**Background**

A toy brand wants an infrared-controlled robot about the size of a doll that walks and dances to its own music. It is for children from five years up. A contract manufacturer will make 200,000 a year. The handset, which sends at 38 kHz, is a separate project.

**Goals**

- It stands 220 mm tall on two legs, with arms and a head that move as it steps.
- It goes forward and back and turns on the spot. It travels at 0.1 m/s or more and can dance at two steps a second.
- A child can set each arm anywhere from hanging to 40 degrees out, and it stays there.
- Eyes and chest light up. It holds at least 150 s of songs and speech.

**Constraints**

- Width at most 220 mm in any arm position; depth at most 100 mm when it stands straight.
- Mass at most 550 g with cells.
- Supply: 6 V from AA cells (IEC LR6, up to 14.5 x 50.5 mm). The cells can be reached only with a tool, and the fastener stays with the door. A reversed cell must do no harm.
- No part that a child can grip may come off at a pull of 70 N.
- A child's hand pushes an arm or leg with 20 N, or twists the head with 20 N at its side. The moving parts must survive this.
- A child may hold the feet while it runs; nothing may overheat.
- It is used indoors on dry, hard, flat floors.
- It must pass the drop and abuse tests of ASTM F963.

---

## Walking without balancing

The legs stand 70 mm apart and a shoe is about 42 mm wide. To lift a foot, the robot must first move its weight about 14 mm sideways (35 - 21), on time, at every step. I avoid that by never lifting a foot.

| Option | Result |
|---|---|
| A servo at each hip, ankle, shoulder and the neck | Seven servos, and the balance problem remains |
| One motor in the torso that cranks the legs | Walks straight, but needs a second mechanism to turn |
| A motor in each shoe, legs free to swing | Two motors give forward, back, spin and step: chosen |

When one shoe runs ahead, its leg swings. Both together make the robot glide; opposite ways, they spin it.

## One stride moves arms and head

A crank on each leg carries a pin 25.7 mm above the hip. A rocker on the neck's axis takes both pins at a radius of 19 mm, so the legs swing in opposite phase. At 12 degrees of hip swing a pin travels 25.7 x sin 12° = 5.3 mm. That turns the head 16.3 degrees, just inside its stops at 16.4. The same pins work forked levers that swing the arms 14 degrees. No further motor is needed.

## Keeping the soles flat

With a rigid ankle, each sole would tilt 12 degrees with its leg. Wheel axle and front roller are 54.6 mm apart, so one end would lift 11 mm. Instead, two parallel links of 34 mm stand in each leg and keep the shoe level. The torso rests on two 3 mm link shafts, 6.2 mm before and behind the hips, and its weight must fall between them. The 92 g of cells stand 26 mm behind the hips. Alone they put the centre of the 365 g above the shoes 92 x 26 / 365 = 6.6 mm back, so the parts in front must bring it forward. Before release all masses must be added up, and weight put in front if the centre isn't between the shafts; this balance is to be tested. The ankle pins run in upright slots, because leg and links follow different arcs.

The links swing almost 20 degrees each way. At full stride one shoe stands 1.2 mm higher than the other, which gives a waddle of 1 degree. I accept that.

## A gearbox that fits a shoe

At 0.1 m/s a 22 mm wheel turns at 87 rpm. A 130-size motor held to 8,000 rpm through 81:1 gives 99 rpm, or 0.114 m/s. The two feet pass through 46 mm between stride ends, so a step takes 0.4 s. While only one shoe runs, as in a dance, the body moves at half its speed, 0.057 m/s. That is too slow for walking, so the controller then runs both, at 10,000 and 6,000 rpm by turns: the body makes the mean of 0.142 and 0.085 m/s, 0.114 m/s, and a step takes 46 / 57 = 0.8 s. The motors reach 12,500 rpm unloaded at 6 V, so below 4.8 V, and under load even sooner, they can't hold 10,000. The controller must then bring both speeds closer together, at a mean of 7,030 rpm or more for 0.1 m/s; this is to be tested.

The motor lies lengthwise. An 8:24 crown stage turns the axis, and three 10:30 spur stages of module 0.5 follow.

- **Needed:** at 550 g, a shoe carries 2.7 N. Even with all of it on the tyres and a friction of 1, which softer ones may reach on a floor that grips well, they slip at 2.7 x 1 x 11 = 30 mN m.
- **Available:** 0.7 mN m x 81 x 0.55 = 31 mN m. That is barely more, so it is to be tested with the softer tyres.
- **Blocked wheel:** 160 mN m at a pitch radius of 7.5 mm puts 21 N on the last mesh. With a 3.3 mm face and a form factor of 0.3 that is about 43 N/mm². Acetal yields at about 65, but moist nylon at about 45, so the axle gear needs a wider face or the motor a current limit. At a full stall's 1 A, a resettable fuse for each motor opens.

Gears turn on, or with, 2 mm steel in moulded bores. Three of the four meshes pair nylon with acetal.

## When a child grabs it

**Arm pushed sideways.** At the end of its travel, 20 N at the finger tip has a lever of 52 mm to the pivot plate where it leaves the ball. The plate is 3 x 6 mm: 1,040 N mm / 18 mm³ = 58 N/mm². That is too much for ABS, so the plate is glass-filled nylon, which bears about 110 when moist.

**Arm pushed fore and aft.** A rigid arm would put 20 x 57 / 20.6 = 55 N on the crank's pin. A rubber ring between ball and lever slips first, at an estimated 70 mN m, and leaves 3.4 N.

**Leg pushed.** Low on the shin, 20 N x 69 mm reaches the stop at a radius of 10.3 mm: 134 N on a link's hub. The horizontal part, 107 N, bends the link shaft 5.65 mm beyond its spacer: 230 N/mm² in 3 mm steel, which yields at about 350 if cold-drawn. A 2 mm shaft would see 770.

**Head twisted.** The legs follow the head until two pegs on the neck post meet the torso, so the linkage is spared unless the legs are held. At an ear, 20 N x 57 mm puts 44 N on each peg or, with the legs held, 30 N on each crank pin; the bending of both is still to be worked out.

**70 N pulls.** Hip crank and shoulder flange each bear on about 51 mm² of torso wall, at 1.4 N/mm². The crank's cement carries 70 / 129 = 0.54 N/mm², the rocker's about 0.16.

## Cells, boards and leads

Four cells lie in one layer on the back. Two layers would reach to 4 mm behind the hip axis, where the cranks swing. Each plus contact stands 0.7 mm behind two shoulders, so a reversed cell's flat end can't touch it. A MOSFET guards the board as well.

The main board sits behind the chest, with controller, motor drivers, amplifier and a voice chip for 170 s. Two motors at 0.28 A, three LEDs at 15 mA and sound peaks of 0.4 A make about 1 A, under the 1.5 A main fuse. The receiver stands under the crown dome and the speaker in the back of the head.

Seven leads pass through the slit neck post, and two run down each leg close to its pivots. Each harness is laid in with its plug on.

## Materials and processes

At 200,000 a year every plastic piece earns a mould. Head, torso, arms, legs and shoes split along a seam, so most open straight, with draft, bosses on one half and screw wells in the other.

| Pieces | Material | Process |
|---|---|---|
| Shells, battery door, crown plate, neck post, rocker, cranks, spacers, caps, rollers | ABS | Injection moulding |
| Visor, crown dome, chest lens | PC | Injection moulding |
| Eye diffusers | PS | Injection moulding |
| Gear cases, links, arm levers, pinions, cluster gears | Acetal | Injection moulding |
| Crown and axle gears | PA6 | Injection moulding |
| Arm pivots | PA6-GF30 | Injection moulding |
| Wheels; tyres | PP; TPE | Injection moulding |
| Shafts, axles, pins | Steel C10C, nickelled | Cut or headed wire |
| Battery contacts | Spring steel, nickelled | Blanked and folded |
| Boards | FR4 | Etched, placed, soldered |

Bought: motors and their capacitors, speaker, receiver, LEDs, switch, plugs, cells, O-rings, screws, nut, retaining washer and cable tie.

## From shoe to closed back

1. Load gears and motor into a case half, close it and press on the wheels.
2. Close the shoe over drive and links, then the leg over the shoe. Cement on caps and crank.
3. Build the arms, and the head on its neck post.
4. Join the legs by three shafts and two spacers. Lay them in the torso front, then hook arms and head onto the crank pins.
5. Plug in the leads and close the back with four screws.

The owner opens only the battery door. Its one screw is held by its waist in a nylon washer. For repair, the back comes off by its four screws, two of which lie under the cells; the supply leads have slack for that.

## Check against the brief

The model below doesn't have the new tyre compound or the drivers' current cut-out yet; these hold up its release, since targets hang on them.

| Target | Verdict |
|---|---|
| 220 mm tall | Met: 220 |
| Width 220, depth 100 | Met: about 197 with arms at 45 degrees; 86 |
| 550 g | To be weighed: 420 g estimated from similar robots, nearer 470 g by adding up the pieces |
| 0.1 m/s, two steps a second | 0.114 m/s when it glides or walks and 2.5 steps when it dances, by calculation; to be tested, also as the cells run down |
| Forward, back, turning | To be tested; motion is timed, with no encoder, so unequal motors make it drift and the controller needs a trim |
| Arms and head move | 14 and 16 degrees each way by geometry; to be tested with the stepping |
| Arms stay where set, to 40 degrees | Range met: 2 to 45 degrees; hold to be tested |
| Lights; 150 s of sound | Met: three lights; 170 s |
| Infrared at 38 kHz | Receiver matches; reception through the blue dome to be tested |
| 6 V, AA cells, tool, kept screw | Met: 4 x 1.5 V; 14.7 x 15 mm for each cell, sprung lengthwise; one captive screw |
| Reversed cell | Met by the shoulders |
| 70 N pull | Neck, hip and shoulder worked out above; these and all other parts to be tested |
| 20 N on limbs and head | To be tested |
| Feet held | Not shown: pulsed for 8,000 rpm, a motor stalls at about 0.64 A, which may not open its 0.35 A fuse. The drivers need a current cut-out; to be tested with the fuses |
| Hard, flat floors | Missed on slick ones until a softer tyre is found; others to be tested |
| ASTM F963 | To be tested |

The main weak spot is a slick floor. At full stride the weight above the shoes pushes the legs apart with about 1.8 N x tan 20° = 0.65 N. I estimate that the tyres need a friction of 0.7 to bring them back. Below that, the robot glides on with its legs split. Dry tiles and varnished wood are among the brief's floors, so a softer TPE that keeps 0.8 on them, which leaves my estimate some room, must be found by test; it may wear sooner.

design.py (build123d, millimetres) builds the pieces and their assembly, and ends with product, the parts list, where each made piece names the folder of its shop programs. Its other words: bodies: what moves as one, the first standing still; joins: how the copies of a body hold; joints: a tree, each at 0 in the pose drawn; flexible: thin and springy; stops: copies that meet at the end of a range; loops: pins that close a linkage; couples: gears, screws, belts and cables; rolls: how it runs on the floor; cables: drawn only; order: each copy with the way it comes from, and how far; show: about six seconds of the product at work; along: threaded on before the wire is fixed; yearly: how many are made in a year; spec: the ratings, loads, sizes and flows of such a product; drives: what moves each axis. Part 1 of 3:

FILE: design.py
"""Infrared walking and dancing toy robot, 220 mm tall."""
import math
from bisect import bisect
from functools import cache
from itertools import accumulate

from build123d import *


# ---------------------------------------------------------------- moulded shapes
# A half shell is drawn on its parting plane (u, v); w rises from that plane, the way that its mould opens.
FRONT = ((1, 0, 0), (0, 0, 1), (0, -1, 0))
REAR = ((1, 0, 0), (0, 0, 1), (0, 1, 0))
OUTER = ((0, 1, 0), (0, 0, 1), (1, 0, 0))
INNER = ((0, 1, 0), (0, 0, 1), (-1, 0, 0))
UP = ((1, 0, 0), (0, 1, 0), (0, 0, 1))
DRAFT, RIB_DRAFT, RIM_DRAFT = 1, 0.6, 2
WALL, RIB, LEAD_IN = 1.8, 1.2, 0.3


def tan(degrees):
    return math.tan(math.radians(degrees))


def polar(r, degrees, about=(0, 0)):
    return about[0] + r * math.cos(math.radians(degrees)), about[1] + r * math.sin(math.radians(degrees))


def spot(side, u, v, w):
    return Vector(side[0]) * u + Vector(side[1]) * v + Vector(side[2]) * w


def both(half):
    """A whole outline from its right half."""
    return [*half, *((-p[0], *p[1:]) for p in half[::-1] if p[0])]


def flipped(outline):
    return [(-p[0], *p[1:]) for p in outline]


def oblong(u0, u1, v0, v1, r=0):
    return [(u0, v0, r), (u1, v0, r), (u1, v1, r), (u0, v1, r)]


def inset(outline, by):
    """The outline moved inward all round; corner radii follow."""
    ring = [Vector(*p[:2]) for p in outline]
    turn = math.copysign(1, sum(a.cross(b).Z for a, b in zip(ring, ring[1:] + ring[:1])))
    out = []
    for p, a, b, c in zip(outline, ring[-1:] + ring[:-1], ring, ring[1:] + ring[:1]):
        n1, n2 = (Vector(-d.Y, d.X).normalized() * turn for d in (b - a, c - b))
        q = b + (n1 + n2) * (by / (1 + n1.dot(n2)))
        bend = math.copysign(1, n1.cross(n2).Z * turn)
        out.append((q.X, q.Y, max(p[2] - bend * by, 0.2)) if len(p) > 2 and p[2] else (q.X, q.Y))
    return out


def contour(side, outline, w):
    """Straight lines through the corners (u, v) or (u, v, radius)."""
    ring = [spot(side, *p[:2], w) for p in outline]
    ends, edges = [], []
    for p, a, b, c in zip(outline, ring[-1:] + ring[:-1], ring, ring[1:] + ring[:1]):
        r, back, on = p[2] if len(p) > 2 else 0, (a - b).normalized(), (c - b).normalized()
        half = math.radians(back.get_angle(on)) / 2
        ends.append((b + back * (r / math.tan(half)), b + (back + on).normalized() * (r / math.sin(half) - r), b + on * (r / math.tan(half))))
    for (a, m, b), following in zip(ends, ends[1:] + ends[:1]):
        if (a - b).length > 1e-6:
            edges.append(Edge.make_three_point_arc(a, m, b))
        edges.append(Edge.make_line(b, following[0]))
    return Wire(edges)


def curve(side, outline, w, like=None):
    """One smooth closed curve through the points."""
    like = like or outline
    run = [0, *accumulate(math.dist(a[:2], b[:2]) for a, b in zip(like, like[1:] + like[:1]))]
    return Wire([Edge.make_spline([spot(side, *p[:2], w) for p in outline], periodic=True, parameters=run)])


def prism(side, outline, w0, w1, draft=DRAFT, smooth=False):
    """The outline, true at w0, drawn to w1; it narrows on the way by the draft, or widens if that is negative."""
    far = inset(outline, abs(w1 - w0) * tan(draft))
    wires = [curve(side, outline, w0), curve(side, far, w1, outline)] if smooth else [contour(side, outline, w0), contour(side, far, w1)]
    return Solid.make_loft(wires, ruled=True)


def peg(side, at, d, w0, w1, draft=RIB_DRAFT):
    """A round boss or hole, d across at w0; it narrows toward w1 by the draft, or widens if that is negative."""
    base = Plane(spot(side, *at, w0), x_dir=spot(side, 0.6, 0.8, 0), z_dir=spot(side, 0, 0, w1 - w0))
    high = abs(w1 - w0)
    return Solid.make_cone(d / 2, d / 2 - high * tan(draft), high, base) if draft else Solid.make_cylinder(d / 2, high, base)


def quarter(a, b, n, steps):
    """Evenly spaced points of a quarter oval from (a, 0) to (0, b), leaning in by the rim's draft. n: 2 an ellipse, 3 full."""
    lean = tan(RIM_DRAFT) * b
    turns = [k * math.pi / 400 for k in range(201)]
    fine = [((a - lean * (s := math.sin(t) ** (2 / n))) * abs(math.cos(t)) ** (2 / n), b * s) for t in turns]
    run = [0, *accumulate(math.dist(p, q) for p, q in zip(fine, fine[1:]))]
    spots = [(bisect(run, s := run[-1] * k / steps) - 1, s) for k in range(steps)]
    return [tuple(p + (q - p) * (s - run[i]) / (run[i + 1] - run[i]) for p, q in zip(fine[i], fine[i + 1])) for i, s in spots] + [(0, b)]


def pillow(side, outline, centre, depth, n, by=0.0):
    """A cushion that swells from the outline to its depth over the centre; by moves its skin inward. It starts 1 below the parting."""
    rim = inset(outline, by)
    r = sum(math.dist(p, centre) for p in rim) / len(rim)
    levels = quarter(r, depth - by + 1, n, 50)
    levels = [*levels[:50:5], levels[49]]
    return Solid.make_loft([curve(side, [(centre[0] + (u - centre[0]) * s / r, centre[1] + (v - centre[1]) * s / r) for u, v in rim], w - 1, outline) for s, w in levels])


def drum(side, rows, along, by=0.0):
    """A smooth body through half ovals (station, from, to, depth, n at from, n at to) that stand along "u" or "v"; by moves its skin inward. Its ends have draft."""
    wires, last = [], len(rows) - 1
    for k, (station, *sizes, n0, n1) in enumerate(rows):
        a, b, inward = rows[max(k - 1, 0)], rows[min(k + 1, last)], 1 - 2 * k / last
        slopes = [(b[i] - a[i]) / (b[0] - a[0]) for i in (1, 2, 3)]
        lo, hi, depth = (size + by * (way * math.hypot(1, m) + m * inward) for size, m, way in zip(sizes, slopes, (1, -1, -1)))
        arc = flipped(quarter((hi - lo) / 2, depth + 1, n0, 7)) + quarter((hi - lo) / 2, depth + 1, n1, 7)[-2::-1]
        points = [spot(side, *(station + inward * (by + (w - 1) * tan(DRAFT)), (lo + hi) / 2 + t)[:: 1 if along == "u" else -1], w - 1) for t, w in arc]
        wires.append(Wire([Edge.make_spline(points, parameters=list(range(len(points)))), Edge.make_line(points[-1], points[0])]))
    return Solid.make_loft(wires)


def softened(patch, side, r):
    """Rounds the edges of a patch's face, all but those along the parting."""
    up, patch = Vector(side[2]), patch.solid()
    face = max(patch.faces().filter_by(GeomType.BSPLINE), key=lambda f: f.area * f.normal_at().dot(up))
    return patch.fillet(r, [edge for edge in face.edges() if edge.center().dot(up) > 0])


def beyond(side, w=0.0):
    """All that lies behind the plane at w."""
    return prism(side, oblong(-300, 300, -300, 300), w, w - 100, 0)


def lathe(profile, at=Plane.XY):
    """A round body about the plane's normal, from corners (radius, height) or (radius, height, corner radius)."""
    return at.location * Solid.revolve(Face(contour(REAR, profile, 0)), 360, Axis.Z)


def globe(centre, r, pole=(0, 0, 1), seam=(0, 1, 0)):
    return Solid.make_sphere(r, Plane(centre, x_dir=seam, z_dir=pole))


def ring(at, r, count, start=0):
    return [polar(r, start + 360 * k / count, at) for k in range(count)]


def pair(u, v):
    return [(u, v), (-u, v)]


def rib(side, u0, u1, v0, v1, w0=-2):
    """A rib that stands from w0 to the shell's wall, and thickens toward it."""
    return prism(side, oblong(u0, u1, v0, v1), w0, 45, -RIB_DRAFT)


def keyed(side, at, d, across, w0, w1):
    """A slim taper with two flats, which carries torque."""
    return peg(side, at, d, w0, w1) & prism(side, oblong(at[0] - across / 2, at[0] + across / 2, at[1] - d, at[1] + d), w0, w1, RIB_DRAFT)


def mouth(side, at, d, w, into, wide=LEAD_IN):
    """The chamfer that leads into a hole, which starts at w and runs the way into (1 or -1)."""
    return peg(side, at, d + 2 * wide + 0.2, w - into * 0.1, w + into * (wide + 0.2), 45)


def remove(*solids):
    add(list(solids), mode=Mode.SUBTRACT)


def mirrored(piece):
    with BuildPart() as other:
        add(piece)
        mirror(about=Plane.YZ, mode=Mode.REPLACE)
    return other.part


# ---------------------------------------------------------------- screw joints
# Pan-head tapping screws: thread, length, head, pilot hole, boss, well for the head, floor of that well
LARGE = dict(d=2.3, length=8, head=4.4, pilot=1.9, boss=4.8, well=5, floor=1.4)
SMALL = dict(d=2, length=6, head=3.8, pilot=1.65, boss=4.2, well=4.4, floor=1.2)
SPIGOT = 1  # each boss enters the other half so far, and locates it
PLAY, GLUE = 0.2, 0.1


def seat(screw, spigot=SPIGOT):
    """How far behind the parting the screw's head bears."""
    return spigot + screw["floor"]


def bosses(side, places, screw, w0=-2):
    return [peg(side, at, screw["boss"], w0, 45, -RIB_DRAFT) for at in places]


def tubes(side, places, screw, w0=-2):
    return [peg(side, at, screw["well"] + 2 * RIB, w0, 45, -RIB_DRAFT) for at in places]


def tie(side, at, wide, degrees, long=7, w0=-2):
    """A web that joins a boss fully to the wall that it stands near."""
    return prism(side, [polar(way * wide / 2, degrees + 90, polar(far, degrees, at)) for far, way in ((0, 1), (0, -1), (long, -1), (long, 1))], w0, 45, -RIB_DRAFT)


def spigots(side, places, screw, deep, spigot=SPIGOT):
    """Adds the bosses' ends beyond the parting, and cores their pilot holes."""
    add([peg(side, at, screw["boss"] - 0.1, -spigot, 2, 0) for at in places])
    remove(*(peg(side, at, screw["pilot"], -spigot, deep) for at in places))


def wells(side, places, screw, spigot=SPIGOT):
    """Cuts the screws' wells, their clearance holes and the sockets for the other half's bosses."""
    remove(*(peg(side, at, screw["well"], seat(screw, spigot), 50, -RIB_DRAFT) for at in places))
    remove(*(peg(side, at, screw["d"] + PLAY, -3, 10, 0) for at in places))
    remove(*(peg(side, at, screw["boss"] + 0.1, -3, spigot, 0) for at in places))


# ---------------------------------------------------------------- head (origin: its centre)
HEAD_Z = 173.5
HEAD_OVAL, HEAD_TOP, HEAD_CHIN, HEAD_DEPTH = 52.5, 41, 40, 41.5  # half axes
EAR_X, EAR_Z, EAR_D, EAR_HUB, EAR_HIGH, EAR_NECK, EAR_BORDER = 47.6, -0.5, 39, 19, 9, 30, 51
FACE_FULL, BACK_FULL = (2.5, 2.15), (2.5, 2.4)  # below and above the middle
RELIEF, BLEND = 0.7, 0.9  # raised panels, and the radius of their edges
HEAD_STATIONS = (RELIEF - EAR_X, -42.5, -36, -26, -14, 0, 14, 26, 36, 42.5, EAR_X - RELIEF)
VISOR = both([(0, 11.1), (7, 12), (13.5, 15.8), (21.5, 17.9), (30, 15.8), (37.5, 9), (40.9, -0.7), (38.7, -9.6), (32.3, -16.4), (22.7, -19.3), (14.6, -17.4), (7.5, -13.7), (0, -12.6)])
VISOR_PROUD, VISOR_POCKET, VISOR_TABS, TAB_WIDE = 1.3, 2.6, ((8.7, 10.3), (-11.8, -10.2)), 7
EYE_X, EYE_Z, EYE_D, EYE_SEAT, EYE_TILT, EYE_DOME = 22, -0.7, 28, 30, 22, 3.6
CHIN = ((1, 0, 0), (0, *polar(1, 130)), (0, *polar(1, 220)))  # the plane of the mouth, 40 degrees down
MOUTH, MOUTH_W = both([(0, -7.3), (5.9, -4.9), (14, -4.4), (15.6, 5.4)]), (41.5, 44.6)
CROWN = both([(0, -28), (9, -26.2), (16.3, -19.5), (20.6, -9), (21.6, 1), (20.4, 11), (16.3, 21), (9, 27.5), (0, 29.3)])
CROWN_BORDER, CROWN_PROUD, CROWN_FLANGE = 6.5, 0.9, 1.6
DOME_Y, DOME_D, DOME_BASE, DOME_TOP, DOME_SHOULDER = 3, 25.4, 41.6, 46.5, 37
SHELF_Z, SHELF_WIDE = 22.5, 20  # carries dome and receiver
BRACE_X, BRACE_HIGH, BRACE_W = 5.5, 10, 6  # two braces under each half of the shelf
NECK_D, KEY_WIDE, KEY_Z, KEY_THICK = 14, 18, -37, 1.8
STOP_X, STOP_D, WING = 13, 4.4, 2.8  # two pegs on wings of the neck post stop the head against the torso
HEAD_SCREWS = pair(29, 25) + pair(26.5, -27.5)
EYE_BOARD, EYE_BOARD_W, BOARD_THICK, BOARD_CORNER = (58, 18), 20, 1.6, 2
EYE_BOARD_SCREWS = [(0, EYE_Z + 4.5), (0, EYE_Z - 4.5)]
SPEAKER_D, SPEAKER_Z, SPEAKER_W, SOUND_HOLE = 28, -6, 34.5, 2.4
LED_D = 5
BEAD_R, BEAD_HIGH, BEAD_PITCH = 2.4, 0.3, 3


def head_rows(full):
    oval = lambda x, half, n: half * (1 - abs(x / HEAD_OVAL) ** n) ** (1 / n)
    return [(x, -oval(x, HEAD_CHIN, 2.5), oval(x, HEAD_TOP, 2.25), oval(x, HEAD_DEPTH, 2.2), *full) for x in HEAD_STATIONS]


@cache
def skull(side, by=0.0):
    return drum(side, head_rows(FACE_FULL if side == FRONT else BACK_FULL), "u", by)


@cache
def scalp(by):
    """The top of both head halves as one surface."""
    return drum(UP, [(x, -depth, depth, top, FACE_FULL[1], BACK_FULL[1]) for x, _, top, depth, *_ in head_rows(FACE_FULL)], "u", by)


def eye_plane(way):
    return Plane((way * EYE_X, -EYE_SEAT, EYE_Z), x_dir=(0, 0, 1), z_dir=(way * tan(EYE_TILT), -1, 0))


def visor_prism(by, draft, w0=18):
    return prism(FRONT, inset(VISOR, by), w0, 50, draft, smooth=True)


def crown_prism(by, draft=0, z0=16):
    return prism(UP, inset(CROWN, by), z0, 50, draft, smooth=True)


@cache
def face_pocket(by):
    """The visor's recess with a cup for each eye, grown by so much."""
    cups = [peg(FRONT, (way * EYE_X, EYE_Z), EYE_D + 0.4 + 2 * by, 19, 48, -RIB_DRAFT).split(eye_plane(way).offset(-by)) for way in (1, -1)]
    return visor_prism(-by - 0.1, -RIB_DRAFT, 23 - by).cut(skull(FRONT, VISOR_POCKET + by)).fuse(*cups)


def head_openings(by=0.0):
    """What both halves leave open at their seam: for the crown plate, the ears, the neck and its stop pegs."""
    ears = [peg(way, (0, EAR_Z), EAR_NECK + PLAY + 2 * by, EAR_X - 5, EAR_X + 4, 0) for way in (OUTER, INNER)]
    neck = [peg(UP, (x, 0), d + GLUE + 2 * by, -45, KEY_Z + 1, 0) for x, d in ((0, NECK_D), (STOP_X, STOP_D), (-STOP_X, STOP_D))]
    return [crown_prism(-PLAY - by, 0, SHELF_Z + 2), *ears, *neck]


def head_skin(side):
    add(skull(side))
    add(softened(skull(side, -RELIEF) & crown_prism(-CROWN_BORDER), side, BLEND))
    add([skull(side, -RELIEF) & peg(way, (0, EAR_Z), EAR_BORDER, 30, 50, 0) for way in (OUTER, INNER)])


def neck_socket(side):
    """The slot that keys the neck post's plate."""
    half = KEY_WIDE / 2 + 0.15
    slots = [prism(side, oblong(-x, x, KEY_Z - 0.15, KEY_Z + KEY_THICK + 0.2), -3, deep, RIB_DRAFT) for x, deep in ((half, 13), (STOP_X + WING, WING + PLAY))]
    return rib(side, -half - RIB, half + RIB, -45, KEY_Z + KEY_THICK + 0.2 + RIB).cut(*slots, peg(UP, (0, 0), 8, KEY_Z + 1, -25, 0))


def shelf(side):
    """Its braces carry a push on the dome into the head's wall."""
    braces = [rib(side, way * BRACE_X, way * (BRACE_X + RIB), SHELF_Z - BRACE_HIGH, SHELF_Z - RIB / 2, BRACE_W) for way in (1, -1)]
    return rib(side, -SHELF_WIDE / 2, SHELF_WIDE / 2, SHELF_Z - RIB - 0.2, SHELF_Z - 0.2).cut(prism(UP, oblong(-3, 3, -0.55, 0.55), 15, 30, 0)).fuse(*braces)


@cache
def make_head_front():
    with BuildPart() as head:
        head_skin(FRONT)
        add(skull(FRONT, -RELIEF) & prism(CHIN, MOUTH, *MOUTH_W, 45))
        remove(face_pocket(0))
        remove(skull(FRONT, WALL).cut(face_pocket(WALL)).cut(*bosses(FRONT, HEAD_SCREWS, LARGE), *bosses(FRONT, EYE_BOARD_SCREWS, SMALL, EYE_BOARD_W), neck_socket(FRONT), shelf(FRONT)))
        remove(beyond(FRONT))
        remove(*head_openings())
        remove(*(peg(FRONT, at, EYE_D - 6, 15, 45, 0) for at in pair(EYE_X, EYE_Z)))
        remove(*(prism(FRONT, oblong(-TAB_WIDE / 2 - GLUE, TAB_WIDE / 2 + GLUE, z0 - GLUE, z1 + GLUE), 30, 45, 0) for z0, z1 in VISOR_TABS))
        remove(*(peg(FRONT, at, SMALL["pilot"], EYE_BOARD_W, EYE_BOARD_W + 12) for at in EYE_BOARD_SCREWS))
        spigots(FRONT, HEAD_SCREWS, LARGE, 16)
    return head.part


def sound_holes():
    return [(0, SPEAKER_Z), *ring((0, SPEAKER_Z), 4.8, 6), *ring((0, SPEAKER_Z), 9.6, 12, 15)]


@cache
def make_head_rear():
    cradle = peg(REAR, (0, SPEAKER_Z), SPEAKER_D + 0.3 + 2 * RIB, SPEAKER_W - 2.5, 45, -DRAFT)
    cradle = cradle.cut(peg(REAR, (0, SPEAKER_Z), SPEAKER_D + 0.3, 30, SPEAKER_W, 0), peg(REAR, (0, SPEAKER_Z), SPEAKER_D - 2, 30, 46, DRAFT))
    with BuildPart() as head:
        head_skin(REAR)
        remove(skull(REAR, WALL).cut(*tubes(REAR, HEAD_SCREWS, LARGE), neck_socket(REAR), shelf(REAR), cradle))
        remove(beyond(REAR))
        remove(*head_openings())
        remove(*(peg(REAR, at, SOUND_HOLE, SPEAKER_W, 45, 0) for at in sound_holes()))
        wells(REAR, HEAD_SCREWS, LARGE)
    return head.part


@cache
def make_visor():
    with BuildPart() as visor:
        add(skull(FRONT, -VISOR_PROUD) & visor_prism(0, RIB_DRAFT))
        fillet(visor.faces().sort_by(Axis.Y)[0].edges(), 1)
        remove(skull(FRONT, VISOR_POCKET - GLUE))
        remove(skull(FRONT, WALL - VISOR_PROUD) & visor_prism(RIB, RIB_DRAFT))
        add([prism(FRONT, oblong(-TAB_WIDE / 2, TAB_WIDE / 2, *z), 40.4, 34.5) for z in VISOR_TABS])
    return visor.part


def dome_radius(chord, rise):
    return (chord ** 2 / 4 + rise ** 2) / (2 * rise)


def lenslets(places, r, centre_w, side, at=(0, 0)):
    """Low beads on a ball of radius r, which scatter the light."""
    bead = globe((0, 0, BEAD_HIGH - BEAD_R), BEAD_R, (1, 0, 0), (0, 0, -1)).split(Plane.XY.offset(-0.12))
    points = [spot(side, u, v, centre_w + math.sqrt(r ** 2 - math.dist((u, v), at) ** 2)) for u, v in places]
    return [Plane(point, z_dir=point - spot(side, *at, centre_w)).location * bead for point in points]


def grid(at, count):
    return [(at[0] + i * BEAD_PITCH, at[1] + j * BEAD_PITCH) for i in range(-count, count + 1) for j in range(-count, count + 1)]


@cache
def make_eye_diffuser():
    r = dome_radius(EYE_D, EYE_DOME - RIB)
    with BuildPart() as diffuser:
        add(peg(UP, (0, 0), EYE_D, 0, EYE_DOME + 1, 24) & globe((0, 0, EYE_DOME - r), r, (1, 0, 0), (0, 0, -1)))
        remove(globe((0, 0, EYE_DOME - r), r - RIB, (1, 0, 0), (0, 0, -1)) & peg(UP, (0, 0), EYE_D - 4.4, -1, 5, 0))
        add(lenslets([p for p in grid((0, 0), 4) if math.hypot(*p) < EYE_D / 2 - 1.95], r, EYE_DOME - r, UP))
    return diffuser.part


@cache
def make_crown_plate():
    with BuildPart() as plate:
        add(scalp(-CROWN_PROUD) & crown_prism(-0.2, RIB_DRAFT))
        add(scalp(WALL + 0.45) & crown_prism(-CROWN_FLANGE))  # lies under the head's wall
        collar = peg(UP, (0, DOME_Y), DOME_D + 2 * WALL, DOME_SHOULDER, 45, -DRAFT)
        remove(scalp(WALL + 0.45 + RIB).fuse(scalp(WALL - CROWN_PROUD) & crown_prism(RIB, RIB_DRAFT)).cut(collar))
        remove(peg(UP, (0, DOME_Y), DOME_D + 0.3, DOME_SHOULDER - 1, 45))
    return plate.part


@cache
def make_crown_dome():
    r, foot = DOME_D / 2, SHELF_Z - DOME_SHOULDER
    base, top = DOME_BASE - DOME_SHOULDER, DOME_TOP - DOME_SHOULDER
    with BuildPart() as dome:  # origin: the shoulder that holds the crown plate up
        with BuildSketch(Plane.XZ):
            with BuildLine():
                Polyline((r - 0.1, base), (r, 0), (r + 1.2, 0), (r + 1.5, foot), (r, foot), (r - 0.3, -1.4), (r - 1.4, -1.4), (r - 1.5, base - 0.7))
                TangentArc((0, top - 1.4), (r - 1.5, base - 0.7), tangent=(1, 0))
                Line((0, top - 1.4), (0, top))
                TangentArc((0, top), (r - 0.1, base), tangent=(1, 0))
            make_face()
        revolve(axis=Axis.Z)
    return dome.part


EAR_GROOVE = WALL + RELIEF + 0.4  # takes the head's wall


@cache
def make_ear_cap():
    r, hub, neck = EAR_D / 2, EAR_HUB / 2, EAR_NECK / 2
    with BuildPart() as ear:  # origin: on the head's side
        with BuildSketch(Plane.XZ):
            with BuildLine():
                Polyline((hub, 6.6), (hub - 0.2, EAR_HIGH - 0.6), (hub - 0.9, EAR_HIGH), (6.2, EAR_HIGH), (5.8, EAR_HIGH - 0.7), (4.4, EAR_HIGH - 0.7), (4, EAR_HIGH), (0, EAR_HIGH),
                         (0, EAR_HIGH - 2), (hub - 1.6, EAR_HIGH - 2), (hub - 1.4, 5.4), (neck - 1.4, 2.8), (neck - 1.2, -EAR_GROOVE - RIB), (neck + 1.2, -EAR_GROOVE - RIB), (neck + 1.2, -EAR_GROOVE),
                         (neck, -EAR_GROOVE), (neck, 0), (r, 0), (r - 0.1, 1))
                RadiusArc((r - 0.1, 1), (hub, 6.6), -22)
            make_face()
        revolve(axis=Axis.Z)
    return ear.part


# ---------------------------------------------------------------- torso (origin: on the floor under the neck's axis)
TORSO_TOP = 133
# height, half width, depth of the chest, depth of the back
TORSO = [(53.6, 4.5, 4, 4), (55.7, 14, 11.5, 10), (61.5, 25, 19, 17), (70, 32.3, 25, 22), (81, 36.6, 29.8, 25.5), (93, 38.3, 32.6, 27), (105, 37.8, 32.8, 27), (116, 35.6, 29.8, 25.5), (124, 32.8, 24.8, 22.5), (129.5, 29, 19.5, 18.5), (TORSO_TOP, 24.8, 15, 15)]
CHEST_FULL, SPINE_FULL = 2.3, 2.6
LENS = both([(0, 118.2), (10.3, 117.2), (19.7, 114.7), (25, 110.8), (26.8, 105), (24.8, 98.9), (18.7, 91.5), (11.7, 84.3), (6, 80.8), (0, 79.6)])
LENS_R, LENS_APEX, LENS_Z, LENS_FLOOR, LENS_BORDER, LENS_GAP = 42, 35.8, 100, 20, 1.8, 0.15
YOKE = both([(13.6, 122.8, 1.5), (18.6, 119.8, 1.5), (22.3, 121, 1.5), (45, 124.5), (45, 132.2), (19, 132.2, 1.5), (15.8, 128.7, 1.5), (0, 126.6, 4)])
STUD_AT, STUD_D = (19.7, 124.2), 4.6
FLANK = [(45, 100), (31, 93.3, 8), (24.5, 86.5, 8), (22.3, 77, 15), (18.6, 68.5, 12), (7.5, 60.5, 1), (22.6, 64.5, 4), (26, 80, 6), (31, 87, 8), (45, 93)]
HIP_Z, LEG_X, HIP_SWING = 75, 35, 12
HIP_WALL, HIP_WALL_TOP, HUB_D = (25.1, 26.7), 85, 10
HIP_NOTCH, HIP_NOTCH_BACK = [(26.7, 50), (50, 50), (50, 86.5), (36.3, 85.6, 3), (26.7, 77, 1)], 17
HIP_SHAFT_D, LINK_SHAFT_D = 5, 3
LINK_Y, LINK_Z = 6.2, 66.8  # the torso stands on a link shaft before and one behind the hips
LINK_TOPS = pair(-LINK_Y, LINK_Z)
SHOULDER_X, SHOULDER_Z, SHOULDER_WALL, STUB_D, SOCKET_R = 38.5, 121.3, (27.3, 29), 10, 12.9
GUSSET_Z, GUSSET_THICK, GUSSET_X, GUSSET_W = SHOULDER_Z - 9.5, 1, 24.6, 8.5  # under each shoulder's wall; it widens inward beyond the arm lever's swing
JOURNAL_D, NECK_RIB_Z, NECK_WEB_X = 12, 122, 9.4
TORSO_SCREWS = pair(17, 121.8) + pair(10, 61.5)
MAIN_BOARD, MAIN_BOARD_Z, MAIN_BOARD_W = (48, 38), 99, 12
MAIN_BOARD_SCREWS, CHEST_LED_Z = pair(17, 104), 101
CELL_D, CELL_LONG, CELL_PITCH = 14.3, 50.3, 14.7  # IEC LR6 (AA)
WELL_X, WELL_Z, WELL_FLOOR, WELL_TOP, HOOK = 27.6, (67, 126), HIP_NOTCH_BACK + WALL, 33.8, 1.6  # the battery box
CELL_Z = [sum(WELL_Z) / 2 + (k - 1.5) * CELL_PITCH for k in range(4)]
CELL_W, CONTACT_SLOT = WELL_FLOOR + CELL_D / 2 + 0.05, 1
CELL_WAYS = (-1, 1, -1, 1)  # where each plus pole points
PLUS_X, PLUS_RECESS, PIP_GAP, GUIDE_HIGH = 25.55, 0.7, 6.2, 11.6  # only a plus pole's pip (5.5 x 1) reaches a plus contact
TAG_X, TAG_END, TAG_GROOVE, TAG_Z = -21.5, 14, 0.45, (CELL_Z[0], CELL_Z[3])
HOOK_WIDE, DOOR_SCREW, DOOR_SEAT = 12, (0, 59.5), 25
NUT_FLATS, NUT_HIGH, NUT_SEAT, NUT_GRIP = 5, 2, 22.4, 0.06  # ISO 4032 M2.5, pressed in from inside
NUT_POST, NUT_POST_GAP = 4, 0.5  # a post of the torso's front keeps that nut in its pocket, and ends so far short of the screw's tip
SWITCH_AT, SWITCH_FLOOR = (-31.4, 97), 11.3


@cache
def trunk(side, by=0.0):
    n = CHEST_FULL if side == FRONT else SPINE_FULL
    return drum(side, [(z, -half, half, front if side == FRONT else back, n, n) for z, half, front, back in TORSO], "v", by)


def lens_prism(by, draft, w0=LENS_FLOOR):
    return prism(FRONT, inset(LENS, by), w0, 45, draft, smooth=True)


def lens_pocket(by):
    return lens_prism(-by - 0.1, -RIB_DRAFT, LENS_FLOOR - by)


def hip_notches(side, by=0.0):
    spans = [(HIP_NOTCH, 45 if side == FRONT else HIP_NOTCH_BACK), (oblong(HIP_WALL[1], HIP_WALL[1] + 2, 70, HIP_WALL_TOP + 1), 12.5)]
    return [prism(side, inset(shape, -by), -3, w + by, RIB_DRAFT) for outline, w in spans for shape in (outline, flipped(outline))]


def shoulder_sockets(side, by=0.0):
    room = oblong(SHOULDER_WALL[1] + 0.05 - by, 60, 100, 140)
    return [globe((way * SHOULDER_X, 0, SHOULDER_Z), SOCKET_R + by, (1, 0, 0), spot(side, 0, 0, -1)) & prism(side, outline, -3, 20, RIB_DRAFT) for way, outline in ((1, room), (-1, flipped(room)))]


def gusset(side, way):
    """Ties the lower edge of a shoulder's wall to the shell, so that the fork stays on its crank's pin when the arm is forced up."""
    swing = prism(side, oblong(0, way * SHOULDER_WALL[0], GUSSET_Z - 5, GUSSET_Z + 5), -2, GUSSET_W, RIB_DRAFT)
    return rib(side, way * GUSSET_X, way * 45, GUSSET_Z - GUSSET_THICK, GUSSET_Z).cut(swing)


def torso_ribs(side):
    """The walls that carry hips and shoulders, and the neck's lower bearing, which two webs tie to the top against a pull on the head."""
    walls = [(HIP_WALL[0], HIP_WALL[1] + 1, 50, HIP_WALL_TOP), (SHOULDER_WALL[0], SHOULDER_WALL[1] + 0.3, GUSSET_Z, 140), (NECK_WEB_X - RIB, NECK_WEB_X, NECK_RIB_Z, 140)]
    return [rib(side, way * x0, way * x1, z0, z1) for x0, x1, z0, z1 in walls for way in (1, -1)] + [rib(side, -NECK_WEB_X, NECK_WEB_X, NECK_RIB_Z, NECK_RIB_Z + WALL), gusset(side, 1), gusset(side, -1)]


def torso_bores(by=0.0):
    """The half bearings along the seam."""
    across = lambda z, d, x: [peg(way, (0, z), d + 2 * by, x[0] - 1, x[1] + 1, 0) for way in (OUTER, INNER)]
    return [*across(HIP_Z, HUB_D + PLAY, HIP_WALL), *across(SHOULDER_Z, STUB_D + PLAY, SHOULDER_WALL), peg(UP, (0, 0), JOURNAL_D + PLAY + 2 * by, TORSO_TOP + 2, NECK_RIB_Z - 1)]


def torso_notches(side):
    """Tapering notches in the hip walls seat this half's link shaft, and pass the motors' leads. Two in the top stop the neck post's pegs."""
    back, r = side[2][1], LINK_SHAFT_D / 2
    taper = [(-back * 3, LINK_Z - r - 0.4), *((back * (LINK_Y + r + 0.05), LINK_Z + up * r, r - 0.05) for up in (-1, 1)), (-back * 3, LINK_Z + r + 0.4)]
    near, deep = (reach + way * STOP_D / 2 for reach, way in zip(polar(STOP_X, NECK_TURN), (-1, 1)))
    return [*(prism(way, taper, HIP_WALL[0] - 1, HIP_WALL[1] + 1, 0) for way in (OUTER, INNER)),
            *(prism(side, oblong(way * (near - 0.3), way * (STOP_X + STOP_D / 2 + 0.4), TORSO_TOP - 3, TORSO_TOP + 0.5), -3, deep + 0.02, RIB_DRAFT) for way in (1, -1))]


def nut_post(root):
    """Two crossed ribs that back the door's nut when the screw is pushed against it."""
    (u, v), end = DOOR_SCREW, DOOR_SCREW_W - CAPTIVE["length"] - NUT_POST_GAP
    return [prism(FRONT, oblong(u - a / 2, u + a / 2, v - b / 2, v + b / 2), -end, root, -RIB_DRAFT) for a, b in ((NUT_POST, RIB), (RIB, NUT_POST))]


@cache
def make_torso_front():
    x, z = SWITCH_AT[0], SWITCH_AT[1] + SWITCH_PINS / 2
    prop = rib(FRONT, -45, x + 1, z - RIB / 2, z + RIB / 2)  # holds the switch down
    with BuildPart() as torso:
        add(trunk(FRONT))
        add([softened(trunk(FRONT, -RELIEF) & panel, FRONT, BLEND) for panel in (prism(FRONT, YOKE, -2, 40), lens_prism(-LENS_BORDER, DRAFT))])
        add([trunk(FRONT, -RELIEF) & prism(FRONT, outline, -2, 40) for outline in (FLANK, flipped(FLANK))])
        add([softened(trunk(FRONT, -2.4 * RELIEF) & peg(FRONT, at, STUD_D, 12, 30, DRAFT), FRONT, RELIEF) for at in pair(*STUD_AT)])
        remove(lens_pocket(0))
        remove(trunk(FRONT, WALL).cut(lens_pocket(WALL)).cut(*torso_ribs(FRONT), prop, *nut_post(45), *bosses(FRONT, TORSO_SCREWS, LARGE), *bosses(FRONT, MAIN_BOARD_SCREWS, SMALL, MAIN_BOARD_W + BOARD_THICK)))
        remove(beyond(FRONT))
        remove(*hip_notches(FRONT), *shoulder_sockets(FRONT))
        remove(*torso_bores(), *torso_notches(FRONT))
        add(prism(FRONT, oblong(x - 3, x + 0.9, z - 0.55, z + 0.55), 1, SWITCH_H - SWITCH_FLOOR + WALL + GLUE, 0))
        add(nut_post(1))
        remove(peg(FRONT, (0, CHEST_LED_Z), LED_D + 0.3, 15, 25, 0))
        remove(*(peg(FRONT, at, SMALL["pilot"], MAIN_BOARD_W, LENS_FLOOR - 1) for at in MAIN_BOARD_SCREWS))
        spigots(FRONT, TORSO_SCREWS, LARGE, 11)
    return torso.part


def battery_box(by):
    return prism(REAR, inset(oblong(-WELL_X - WALL, WELL_X + WALL, WELL_Z[0] - WALL, WELL_Z[1] + WALL, 2), by), WELL_TOP, -1.5, -RIB_DRAFT)


def battery_well(by):
    return prism(REAR, inset(oblong(-WELL_X, WELL_X, *WELL_Z, 0.5), -by), WELL_FLOOR - by, 45, -RIB_DRAFT)


def switch_pocket(by):
    return prism(REAR, inset(oblong(-50, -WELL_X - WALL - 0.4, SWITCH_AT[1] - 8, SWITCH_AT[1] + 8, 1), -by), SWITCH_FLOOR - by, 45, -DRAFT)


def hook_window(by=0.0):
    """An opening in the well's floor, through which the core forms the underside of the door's hook."""
    half = HOOK_WIDE / 2 + 0.4
    return prism(REAR, inset(oblong(-half, half, WELL_Z[1] - HOOK - 0.3, WELL_Z[1] + 0.5), -by), WELL_FLOOR - WALL - 0.5, WELL_TOP + WALL + GLUE + by, RIB_DRAFT)


def contact_guides():
    """Ribs at both ends of the well, behind which the contact plates slide down. Shoulders beside each plus contact hold a reversed cell's flat end off it."""
    middle, guides = sum(WELL_Z) / 2, []
    for way, heights in ((1, (middle,)), (-1, (middle - CELL_PITCH, middle + CELL_PITCH))):
        x0, x1, x2 = (way * (WELL_X - depth) for depth in (-1, CONTACT_SLOT, CONTACT_SLOT + 1.3))
        guides += [[(x0, z - 0.6), (x1, z - 0.6), (x1, z - 2.4), (x2, z - 2.4), (x2, z + 2.4), (x1, z + 2.4), (x1, z + 0.6), (x0, z + 0.6)] for z in heights]
        guides += [oblong(x1, x2, z - 2.4 * up, z + up) for z, up in zip(WELL_Z, (-1, 1))]
        guides += [oblong(x1, way * (PLUS_X - PLUS_RECESS), z + up * PIP_GAP / 2, z + up * (CELL_PITCH / 2 + 0.5)) for z, pole in zip(CELL_Z, CELL_WAYS) if pole == way for up in (1, -1)]
    return [prism(REAR, outline, WELL_FLOOR - 0.5, WELL_FLOOR + GUIDE_HIGH, RIB_DRAFT) for outline in guides]


def nut_pocket(by=0.0):
    """The way by which the door's nut comes from inside, and its seat."""
    hexagon = lambda across: ring(DOOR_SCREW, across / 3 ** 0.5 + by, 6)
    return [prism(REAR, hexagon(NUT_FLATS + 0.1), NUT_SEAT - NUT_HIGH - 0.3, 5, -DRAFT), prism(REAR, hexagon(NUT_FLATS - NUT_GRIP), NUT_SEAT + by, NUT_SEAT - NUT_HIGH - 1, 0)]


@cache
def make_torso_rear():
    x, z = SWITCH_AT
    half = SWITCH_L / 2 + PLAY
    cheeks = [rib(REAR, -45, x + 3, z + way * half, z + way * (half + RIB), SWITCH_FLOOR - 7) for way in (1, -1)]
    with BuildPart() as torso:
        add(trunk(REAR))
        add(battery_box(0))
        add(peg(REAR, DOOR_SCREW, 8.2, DOOR_SEAT, 5, -DRAFT))
        remove(battery_well(0), switch_pocket(0))
        room = trunk(REAR, WALL).fuse(battery_box(WALL) & beyond(REAR, HIP_NOTCH_BACK + 1)).cut(battery_well(WALL), switch_pocket(WALL))
        remove(room.cut(*torso_ribs(REAR), *cheeks, *tubes(REAR, TORSO_SCREWS, LARGE)))
        remove(beyond(REAR))
        remove(*hip_notches(REAR), *shoulder_sockets(REAR))
        remove(*torso_bores(), *torso_notches(REAR))
        add(contact_guides())
        add([prism(REAR, oblong(-18, 18, (a + b) / 2 - 0.7, (a + b) / 2 + 0.7), WELL_FLOOR - 0.5, WELL_FLOOR + 3) for a, b in zip(CELL_Z, CELL_Z[1:])])  # between the cells
        add(prism(REAR, oblong(-HOOK_WIDE / 2, HOOK_WIDE / 2, WELL_Z[1] - HOOK, WELL_Z[1] + WALL - 0.05), WELL_TOP - 0.5, WELL_TOP + 2 * WALL))
        remove(hook_window())
        for x0, floor in ((TAG_X - 0.8, 15), (-WELL_X, WELL_FLOOR - TAG_GROOVE)):  # slots and grooves for the terminals' tags
            remove(*(prism(REAR, oblong(x0, TAG_X + 0.6, z - 1.3, z + 1.3), floor, WELL_FLOOR + 0.2, 0) for z in TAG_Z))
        remove(prism(REAR, oblong(x - 2, x + 1.7, z - 4.6, z + 4.6, 0.4), 9, SWITCH_FLOOR + 3, 0))
        remove(*nut_pocket(), peg(REAR, DOOR_SCREW, CAPTIVE["d"] + 0.4, NUT_SEAT - 1, DOOR_SEAT + 1, 0))
        wells(REAR, TORSO_SCREWS, LARGE)
    return torso.part


def lens_ball(by):
    return globe((0, LENS_R - LENS_APEX, LENS_Z), LENS_R - by)


@cache
def make_chest_lens():
    field = Face(curve(UP, inset(LENS, 2.8), 0))
    with BuildPart() as lens:
        add(lens_ball(0) & lens_prism(LENS_GAP, DRAFT, LENS_FLOOR + GLUE))
        fillet(lens.faces().filter_by(GeomType.SPHERE).edges(), 1)
        remove(lens_ball(WALL) & lens_prism(RIB + 0.1, DRAFT, LENS_FLOOR - 1))
        add(lenslets([p for p in grid((0, LENS_Z), 8) if field.is_inside(p)], LENS_R, LENS_APEX - LENS_R, FRONT, (0, LENS_Z)))
    return lens.part


DOOR_Z, DOOR_TAB = (WELL_Z[0] - WALL, WELL_Z[1] + 0.2), 5.2
# The door's screw is captive: it is driven once through a nylon washer in the door's cup. The washer then holds it by its waist, and the cup takes its thread when it is undone.
CAPTIVE = dict(d=2.5, pitch=0.45, length=10, thread=3.2, waist=1.8, head=5)
WASHER_D, WASHER_BORE, WASHER_THICK, WASHER_GRIP = 4.5, 2.1, 0.4, 0.11
DOOR_CUP = DOOR_SEAT + CAPTIVE["thread"] + WASHER_THICK + PLAY
DOOR_SCREW_W = DOOR_CUP + RIB


def door_step(w0, w1):
    """The door from the side, between two levels above its underside: it steps down round the box to its screw."""
    path = [(DOOR_Z[1] + 30, WELL_TOP, 0), (DOOR_Z[0] - 0.3, WELL_TOP, 1), (DOOR_Z[0] - 0.6, DOOR_SEAT, 1), (DOOR_SCREW[1] - 30, DOOR_SEAT, 0)]
    level = lambda by: [(y + by, z - back * 0.8 * max(by, 0)) for z, y, back in path]
    return prism(OUTER, level(w0) + level(w1)[::-1], -60, 60, 0)


@cache
def make_battery_door():
    half, top, low = WELL_X + WALL, WELL_TOP + WALL, DOOR_SCREW[1] - 4
    outline = both([(DOOR_TAB - 1, low, 3), (DOOR_TAB, DOOR_Z[0] + 0.3), (half, DOOR_Z[0] + 0.3, 2), (half, DOOR_Z[1], 2)])
    with BuildPart() as door:
        add(prism(REAR, outline, DOOR_SEAT - 1, top + 1) & door_step(0, WALL))
        add([prism(REAR, oblong(way * (WELL_X - 0.2), way * (WELL_X - 0.2 - RIB), WELL_Z[0] + 5, WELL_Z[1] - 5), WELL_TOP + 0.5, WELL_TOP - 0.6) for way in (1, -1)])
        add([prism(REAR, oblong(-18, 18, z - 1.5, z + 1.5, 1.4), top - 0.3, top + 0.6, 20) for z in (76, 82, 88)])  # grip
        add(prism(REAR, oblong(-3.5, 3.5, DOOR_SCREW[1] - 3.5, DOOR_Z[0] - 0.8, 2.6), DOOR_SEAT + 1, DOOR_SCREW_W))
        remove(peg(REAR, DOOR_SCREW, WASHER_D - WASHER_GRIP, DOOR_CUP, DOOR_SEAT - 1, -DRAFT), peg(REAR, DOOR_SCREW, CAPTIVE["d"] + PLAY, DOOR_SEAT, DOOR_SCREW_W + 1, 0))
    return door.part


# ---------------------------------------------------------------- linkage in the torso
# Silicone grease goes on the neck's bearing, the rocker's jaws, the hips and the rollers' pins; the shoulders and their rubber rings stay dry.
POST_SEAT, POST_FLATS, POST_END, POST_BORE, POST_SLIT, LEADS_Z = 11.4, 10.2, 108, 6, 3.4, 116.5
CRANK_R, CRANK_X, CRANK_SEAT, CRANK_FLATS, CRANK_HUB = 25.7, (21.4, 24.4), 9.2, 8, 13
CRANK_HUB_X, PIN_X, ROCKER_PIN, FORK_PIN = (19.8, 24.8), (15.5, 27.1), 5, 3.4
PIN_Z = HIP_Z + CRANK_R
ROCKER_R, ROCKER_THICK, ROCKER_TOP, ROCKER_HUB, JAW_D, JAW_GAP = 19, 3.4, NECK_RIB_Z - 0.3, 15.5, 3, ROCKER_PIN + 0.45
PIN_RISE, PIN_TRAVEL = polar(CRANK_R, HIP_SWING)  # of a crank's pin at the end of the swing
NECK_TURN = math.ceil(math.degrees(math.asin(PIN_TRAVEL / ROCKER_R)) * 10) / 10
SPACER_X, SPACER_EYE = (17, CRANK_HUB_X[0] - PLAY, 22.8), 5.8


def post_seat(end, by=0.0):
    """By this the rocker turns the neck post."""
    return keyed(UP, (0, 0), POST_SEAT + by, POST_FLATS + by, ROCKER_TOP, end)


def post_hollow(by=0.0):
    """The post's bore, and the slit at its back through which the finished harness is laid in."""
    top, half = HEAD_Z + KEY_Z + KEY_THICK + 0.1 - by, POST_SLIT / 2 + by
    return [peg(UP, (0, 0), POST_BORE + 2 * by, POST_END - 1, top), prism(UP, oblong(-half, half, 0, KEY_WIDE / 2 + 1), POST_END - 1, top, RIB_DRAFT)]


@cache
def make_neck_post():
    key = HEAD_Z + KEY_Z
    with BuildPart() as post:
        with BuildSketch(Plane.XY.offset(key)):
            RectangleRounded(KEY_WIDE, KEY_WIDE, 1.5)
            SlotCenterToCenter(2 * STOP_X, 2 * WING)
        extrude(amount=KEY_THICK)
        add(peg(UP, (0, 0), NECK_D, key, TORSO_TOP + 0.05))
        add([peg(UP, at, STOP_D, key, TORSO_TOP - WALL - 0.4) for at in pair(STOP_X, 0)])
        add(peg(UP, (0, 0), JOURNAL_D - 0.05, TORSO_TOP + 0.05, ROCKER_TOP))
        add(post_seat(POST_END))
        chamfer(post.edges().group_by(Axis.Z)[0], 0.4)
        remove(*post_hollow())
    return post.part


def rocker_notch():
    """The head's leads leave the neck post here."""
    return prism(UP, oblong(-POST_SLIT / 2, POST_SLIT / 2, 0, ROCKER_HUB / 2 + 1), LEADS_Z - 2.5, ROCKER_TOP + 1, -DRAFT)

@cache
def make_rocker():  # cemented on the neck post: its hub holds the head down
    z0, reach, throat = PIN_Z - ROCKER_THICK + 0.7, (JAW_GAP + JAW_D) / 2, JAW_GAP + 1.2
    root, tip, fork = ROCKER_HUB / 2 + 0.15, reach + JAW_D / 2 + 0.15, 5.5
    with BuildPart() as rocker:
        with BuildSketch(Plane.XY.offset(z0)):
            Polygon(*both([(ROCKER_R - fork, -root), (ROCKER_R, -tip), (ROCKER_R, tip), (ROCKER_R - fork, root)]), align=None)
            with GridLocations(2 * ROCKER_R, 1, 2, 1):
                SlotOverall(2 * fork, throat, mode=Mode.SUBTRACT)
            with GridLocations(2 * ROCKER_R, 2 * reach, 2, 2):
                Circle(JAW_D / 2)
        extrude(amount=ROCKER_THICK, taper=RIB_DRAFT)
        add(peg(UP, (0, 0), ROCKER_HUB, z0, ROCKER_TOP))
        chamfer(rocker.edges().group_by(Axis.Z)[-1], 0.4)
        remove(peg(UP, (0, 0), ROCKER_HUB - 2 * WALL, z0, POST_END - PLAY - WALL))
        remove(post_seat(POST_END - PLAY, GLUE), rocker_notch())
    return rocker.part


def crank_seat(side, at, w0, w1, by=0.0):
    """By this the leg turns its crank."""
    return keyed(side, at, CRANK_SEAT + by, CRANK_FLATS + by, w0, w1)


@cache
def make_hip_crank():  # origin: on the hip's axis, in the middle of the torso; cemented on, it keeps the leg in
    with BuildPart() as crank:
        with BuildSketch(Plane.YZ.offset(CRANK_X[0])):
            Polygon(*both([(5.5, 0), (3.3, CRANK_R)]), align=None)
            with Locations((0, CRANK_R)):
                Circle(3.6)
        extrude(amount=CRANK_X[1] - CRANK_X[0])
        add(peg(OUTER, (0, 0), CRANK_HUB, *CRANK_HUB_X[::-1]))
        add([peg(OUTER, (0, CRANK_R), d, x0, x1) for d, x0, x1 in zip((ROCKER_PIN, FORK_PIN), CRANK_X, PIN_X)])
        remove(peg(OUTER, (0, CRANK_R), 1.8, PIN_X[0], CRANK_X[0] - 0.6))
        remove(crank_seat(OUTER, (0, 0), CRANK_HUB_X[1] + 1, CRANK_HUB_X[0] - 1, GLUE), mouth(OUTER, (0, 0), CRANK_SEAT + GLUE, CRANK_HUB_X[1], -1))
    return crank.part


@cache
def make_shaft_spacer():
    """Two of these join the three shafts into one frame. The strut keeps the link shafts in their notches when a leg strikes its stop."""
    x0, x1, x2 = SPACER_X
    with BuildPart() as spacer:
        add([peg(OUTER, (0, HIP_Z), HIP_SHAFT_D + 3, x0, end) for end in (x1, PLAY / 2)])
        add(prism(OUTER, oblong(-RIB, RIB, LINK_Z - 1, HIP_Z), x0, x1, 0))
        add(prism(OUTER, oblong(-LINK_Y, LINK_Y, LINK_Z - 2.1, LINK_Z + 0.1), x0, x2, RIB_DRAFT))
        add([peg(OUTER, at, SPACER_EYE, x0, x2) for at in LINK_TOPS])
        remove(peg(OUTER, (0, HIP_Z), HIP_SHAFT_D + 0.08, x1, 0, -RIB_DRAFT), *(peg(OUTER, at, LINK_SHAFT_D + 0.05, x2, x0, -RIB_DRAFT) for at in LINK_TOPS))
        remove(mouth(OUTER, (0, HIP_Z), HIP_SHAFT_D + 0.08, x1, -1), *(mouth(OUTER, at, LINK_SHAFT_D + 0.1, x, into) for at in LINK_TOPS for x, into in ((x0, 1), (x2, -1))))
    return spacer.part


# ---------------------------------------------------------------- left shoulder and arm (origin: the ball's centre; the arm hanging)
SPREAD, SPREAD_RANGE = 34, (2, 45)
BALL_R, BALL_WALL, BALL_FLAT, BALL_RELIEF = 12, 1.4, 9.2, 0.6
SHIELD = [(8.5, 14), (6.4, -2, 3), (3.2, -8.3, 1), (-1.2, -5, 3), (-5, 3.3, 1), (-14, 4), (-14, 14)]
BALL_MARK = [(4.7, 3.8), (3.2, 3.5), (2.4, -2.6), (0.6, -3.3), (2.3, -6.1), (4.1, -4.2)]
FORK_X, FORK_LONG, FORK_GAP = (-13.8, -11.5), 24.5, FORK_PIN + PLAY
FLANGE_D, FLANGE_X, STUB_BORE, STUB_END, GROOVE_X = 13, (-13.4, -11.4), 4.5, -17, (-16, -14.1)
PIVOT_D, PIVOT_THICK, PIVOT_WIDE, PIVOT_WAY, PIVOT_LONG, PIVOT_BEND, PIVOT_TAIL = 5, 3, 6, -25, 20.5, -57, 15
RING_BORE, RING_CORD, RING_SQUEEZE = 5, 1.5, 0.3  # O-ring 5 x 1.5, for the friction of arm and clutch
CLUTCH_D = RING_BORE + 2 * (RING_CORD - RING_SQUEEZE)
ARM_WALL = 1.4
UPPER_ARM = [(3, 6.5), (10, 7.6), (17, 5.1), (24.2, -0.3), (30, -7.7), (33.8, -16), (34.8, -25), (33, -34), (24, -40), (13.5, -37.5), (9.8, -28), (6.8, -19), (3.3, -10), (0, -2)]
UPPER_ARM_AT, UPPER_ARM_DEPTH = (21, -17), 11.7
CUFF = [(-10, -33.8), (45, -26.6), (45, 20), (-10, 20)]
ARM_PANEL = [(42, -23), (14.6, -26, 2), (8, -14.5, 10), (2, -6), (2, 14), (42, 14)]
ARM_MARK = [(29.8, -9.6, 1), (33, -16.8, 1), (23.4, -20, 20), (13.6, -20.8, 0.7), (13.8, -18.6, 0.7), (22.4, -14.4, 25)]
HAND = [(24, -24.5), (31.5, -28), (35.4, -37), (35.2, -46), (32.6, -51.7), (27.5, -53.3), (23.4, -51.5), (20.6, -48.8), (16, -47.4), (12.9, -41.5), (16.3, -31)]
HAND_AT, HAND_DEPTH = (25.5, -40), 11.5
HAND_PAD = oblong(28.2, 45, -48.4, -31.4, 1.8)
FINGER, FINGER_W, THUMB = ((27.5, -49.5), (19.6, -57), 3.2, 1.9), 2.1, ((16, -43.5), (11.5, -49.4), 3, 1.7)  # root, tip and their radii
PIVOT_KNEE = polar(PIVOT_LONG, PIVOT_WAY)
PIVOT_SCREWS, HAND_SCREW = [PIVOT_KNEE, polar(PIVOT_TAIL, PIVOT_BEND, PIVOT_KNEE)], [(25.5, -41)]


def ball_body(side, by):
    """The flat that carries the stub is twice as thick as the round wall."""
    return globe((0, 0, 0), BALL_R - by, (0, 0, 1), spot(side, 0, 0, -1)) & prism(side, oblong(-BALL_FLAT + 2 * max(by, 0), 20, -20, 20), -1, 20)


def ball_slot(side, by=0.0):
    """The slot in which the arm's pivot plate swings; its ends are the stops."""
    low, high = (PIVOT_WAY + angle for angle in SPREAD_RANGE)
    edge = lambda r, angle, way: polar(PIVOT_WIDE / 2 + 0.02 + by, angle + 90 * way, polar(r, angle))
    return prism(side, [edge(7, low, -1), edge(16, low, -1), edge(16, high, 1), edge(7, high, 1)], -3, PIVOT_THICK / 2 + PLAY + by, 0)


def ball_half(side, w0):
    """Half a ball with half of the stub, its flange, and the groove for the clutch's ring."""
    add(ball_body(side, 0))
    add(ball_body(side, -BALL_RELIEF).cut(prism(side, oblong(-20, -BALL_FLAT + 0.8, -20, 20), -2, 20, -DRAFT)) & prism(side, SHIELD, -2, 15))
    add(peg(INNER, (0, 0), STUB_D, BALL_FLAT - 1, 0.5 - FLANGE_X[1], 0))
    add(peg(OUTER, (0, 0), RING_BORE, STUB_END + 0.5, FLANGE_X[0], 0))
    for d, x in ((FLANGE_D, FLANGE_X), (CLUTCH_D - PLAY, (GROOVE_X[1], FLANGE_X[0] + 0.5)), (CLUTCH_D - PLAY, (STUB_END, GROOVE_X[0]))):
        add(peg(OUTER, (0, 0), d, x[0] - 1, x[1] + 1, 0) & prism(side, oblong(*x, -10, 10), -0.5, 10, RIB_DRAFT))
    remove(ball_body(side, BALL_WALL).cut(peg(side, (0, 0), 8.4, w0, 15, -DRAFT)))
    remove(peg(INNER, (0, 0), STUB_BORE, BALL_FLAT - 2 * BALL_WALL - 0.5, -FLANGE_X[1] + 0.6, 0))
    remove(beyond(side), ball_slot(side))


RING_W = PIVOT_THICK / 2 + RING_CORD - RING_SQUEEZE


@cache
def make_left_ball_front():
    with BuildPart() as ball:
        ball_half(FRONT, PIVOT_THICK / 2)
        add(ball_body(FRONT, -BALL_RELIEF - 0.4) & prism(FRONT, BALL_MARK, 9.2, 15))
        add(peg(FRONT, (0, 0), PIVOT_D + 0.05, PIVOT_THICK / 2 + 0.5, -RING_W))
        remove(peg(FRONT, (0, 0), SMALL["pilot"], -RING_W, BALL_R - 3))
    return ball.part


@cache
def make_left_ball_rear():
    with BuildPart() as ball:
        ball_half(REAR, RING_W)
        remove(peg(REAR, (0, 0), SMALL["well"], seat(SMALL, RING_W), 15, -DRAFT), peg(REAR, (0, 0), SMALL["d"] + PLAY, 0, 8, 0))
    return ball.part


@cache
def make_arm_lever():
    """The fork that the hip crank works. Its hub grips the ring on the ball's stub, and slips at about 0.07 N m when the arm is forced."""
    face, half, throat = FLANGE_X[0] - 0.1, FORK_GAP / 2 + 2.4, FORK_GAP / 2
    with BuildPart() as lever:
        add(peg(OUTER, (0, 0), 11, face, STUB_END))
        add(prism(OUTER, oblong(-half, half, -10, 0, 1), face, face - 2))
        add(prism(OUTER, both([(half, -FLANGE_D / 2 - 0.5, 0.6), (half, -FORK_LONG, 1), (throat, -FORK_LONG, 0.6), (throat, -14, 1.2)]), *FORK_X, 0))
        remove(peg(OUTER, (0, 0), CLUTCH_D, face + 1, STUB_END - 1, 0))
        remove(peg(OUTER, (0, 0), CLUTCH_D + 0.7, face, face - 0.7, 30))  # lead-in for the ring
    return lever.part


@cache
def make_arm_pivot():
    with BuildPart() as pivot:
        with BuildSketch(Plane.XZ):
            for start, long, way in (((0, 0), PIVOT_LONG, PIVOT_WAY), (PIVOT_KNEE, PIVOT_TAIL, PIVOT_BEND)):
                with Locations(polar(long / 2, way, start)):
                    Rectangle(long, PIVOT_WIDE, rotation=way)
            for at, d, hole in (((0, 0), 9, PIVOT_D + PLAY), *((at, d, SMALL["boss"] + GLUE) for at, d in zip(PIVOT_SCREWS, (8.6, 7.8)))):
                with Locations(at):
                    Circle(d / 2)
                    Circle(hole / 2, mode=Mode.SUBTRACT)
        extrude(amount=PIVOT_THICK / 2, both=True)
    return pivot.part


@cache
def upper_arm(side, by):
    return pillow(side, UPPER_ARM, UPPER_ARM_AT, UPPER_ARM_DEPTH, 2.4, by)


@cache
def hand(side, by):
    return pillow(side, HAND, HAND_AT, HAND_DEPTH, 2.4, by)


def arm_body(side, by):
    sleeve = upper_arm(side, by) & prism(side, inset(CUFF, by), -2, 20, 3)
    return (sleeve if by else softened(sleeve, side, 1.4)).fuse(hand(side, by))


def digit(side, root, tip, r0, r1, w):
    """A tapering finger with a round tip."""
    long = math.dist(root, tip)
    at = Plane(spot(side, *root, w), x_dir=spot(side, 0, 0, -1), z_dir=spot(side, tip[0] - root[0], tip[1] - root[1], 0))
    return lathe([(0, -1), (r0, -1), (r1 - 0.1, long + r1, r1 - 0.2), (0, long + r1)], at)


def arm_socket(side, by=0.0):
    return globe((0, 0, 0), SOCKET_R + by, (0, 0, 1), (-1, 0, 0))


def arm_half(side, inside):
    add(arm_body(side, 0))
    add(softened(upper_arm(side, -RELIEF) & prism(side, ARM_PANEL, -2, 20), side, BLEND))
    add(softened(hand(side, -1.4 * RELIEF) & prism(side, HAND_PAD, -2, 20), side, BLEND))
    add([digit(side, *FINGER, FINGER_W), digit(side, *THUMB, 0.2)])
    remove(arm_body(side, ARM_WALL).cut(*inside))
    remove(beyond(side), arm_socket(side))


def pivot_ribs(side):
    """Ribs across the arm brace both bosses that clamp the pivot plate."""
    return [tie(side, polar(16, PIVOT_BEND - 90, at), RIB - 0.2, PIVOT_BEND + 90, 32, PIVOT_THICK / 2 + 0.5) for at in PIVOT_SCREWS]


@cache
def make_left_arm_front():
    clamp = PIVOT_THICK / 2
    with BuildPart() as arm:
        arm_half(FRONT, [*(peg(FRONT, at, 6.4, clamp, 15, -DRAFT) for at in PIVOT_SCREWS), *pivot_ribs(FRONT), *bosses(FRONT, HAND_SCREW, SMALL)])
        add(softened(upper_arm(FRONT, -1.8 * RELIEF) & prism(FRONT, ARM_MARK, 1, 20), FRONT, BLEND / 2).cut(upper_arm(FRONT, RELIEF)))
        spigots(FRONT, PIVOT_SCREWS, SMALL, 8, clamp)
        spigots(FRONT, HAND_SCREW, SMALL, 9)
    return arm.part


@cache
def make_left_arm_rear():
    with BuildPart() as arm:
        arm_half(REAR, [*tubes(REAR, PIVOT_SCREWS, SMALL, PIVOT_THICK / 2), *pivot_ribs(REAR), *tubes(REAR, HAND_SCREW, SMALL)])
        wells(REAR, PIVOT_SCREWS, SMALL, PIVOT_THICK / 2)
        wells(REAR, HAND_SCREW, SMALL)
    return arm.part


def make_right_ball_front():
    return mirrored(make_left_ball_front())


def make_right_ball_rear():
    return mirrored(make_left_ball_rear())


def make_right_arm_front():
    return mirrored(make_left_arm_front())


def make_right_arm_rear():
    return mirrored(make_left_arm_rear())


# ---------------------------------------------------------------- left leg (origin: on the floor, in the leg's seam)
LEG_WALL = 1.5
ANKLE = (5, 20)
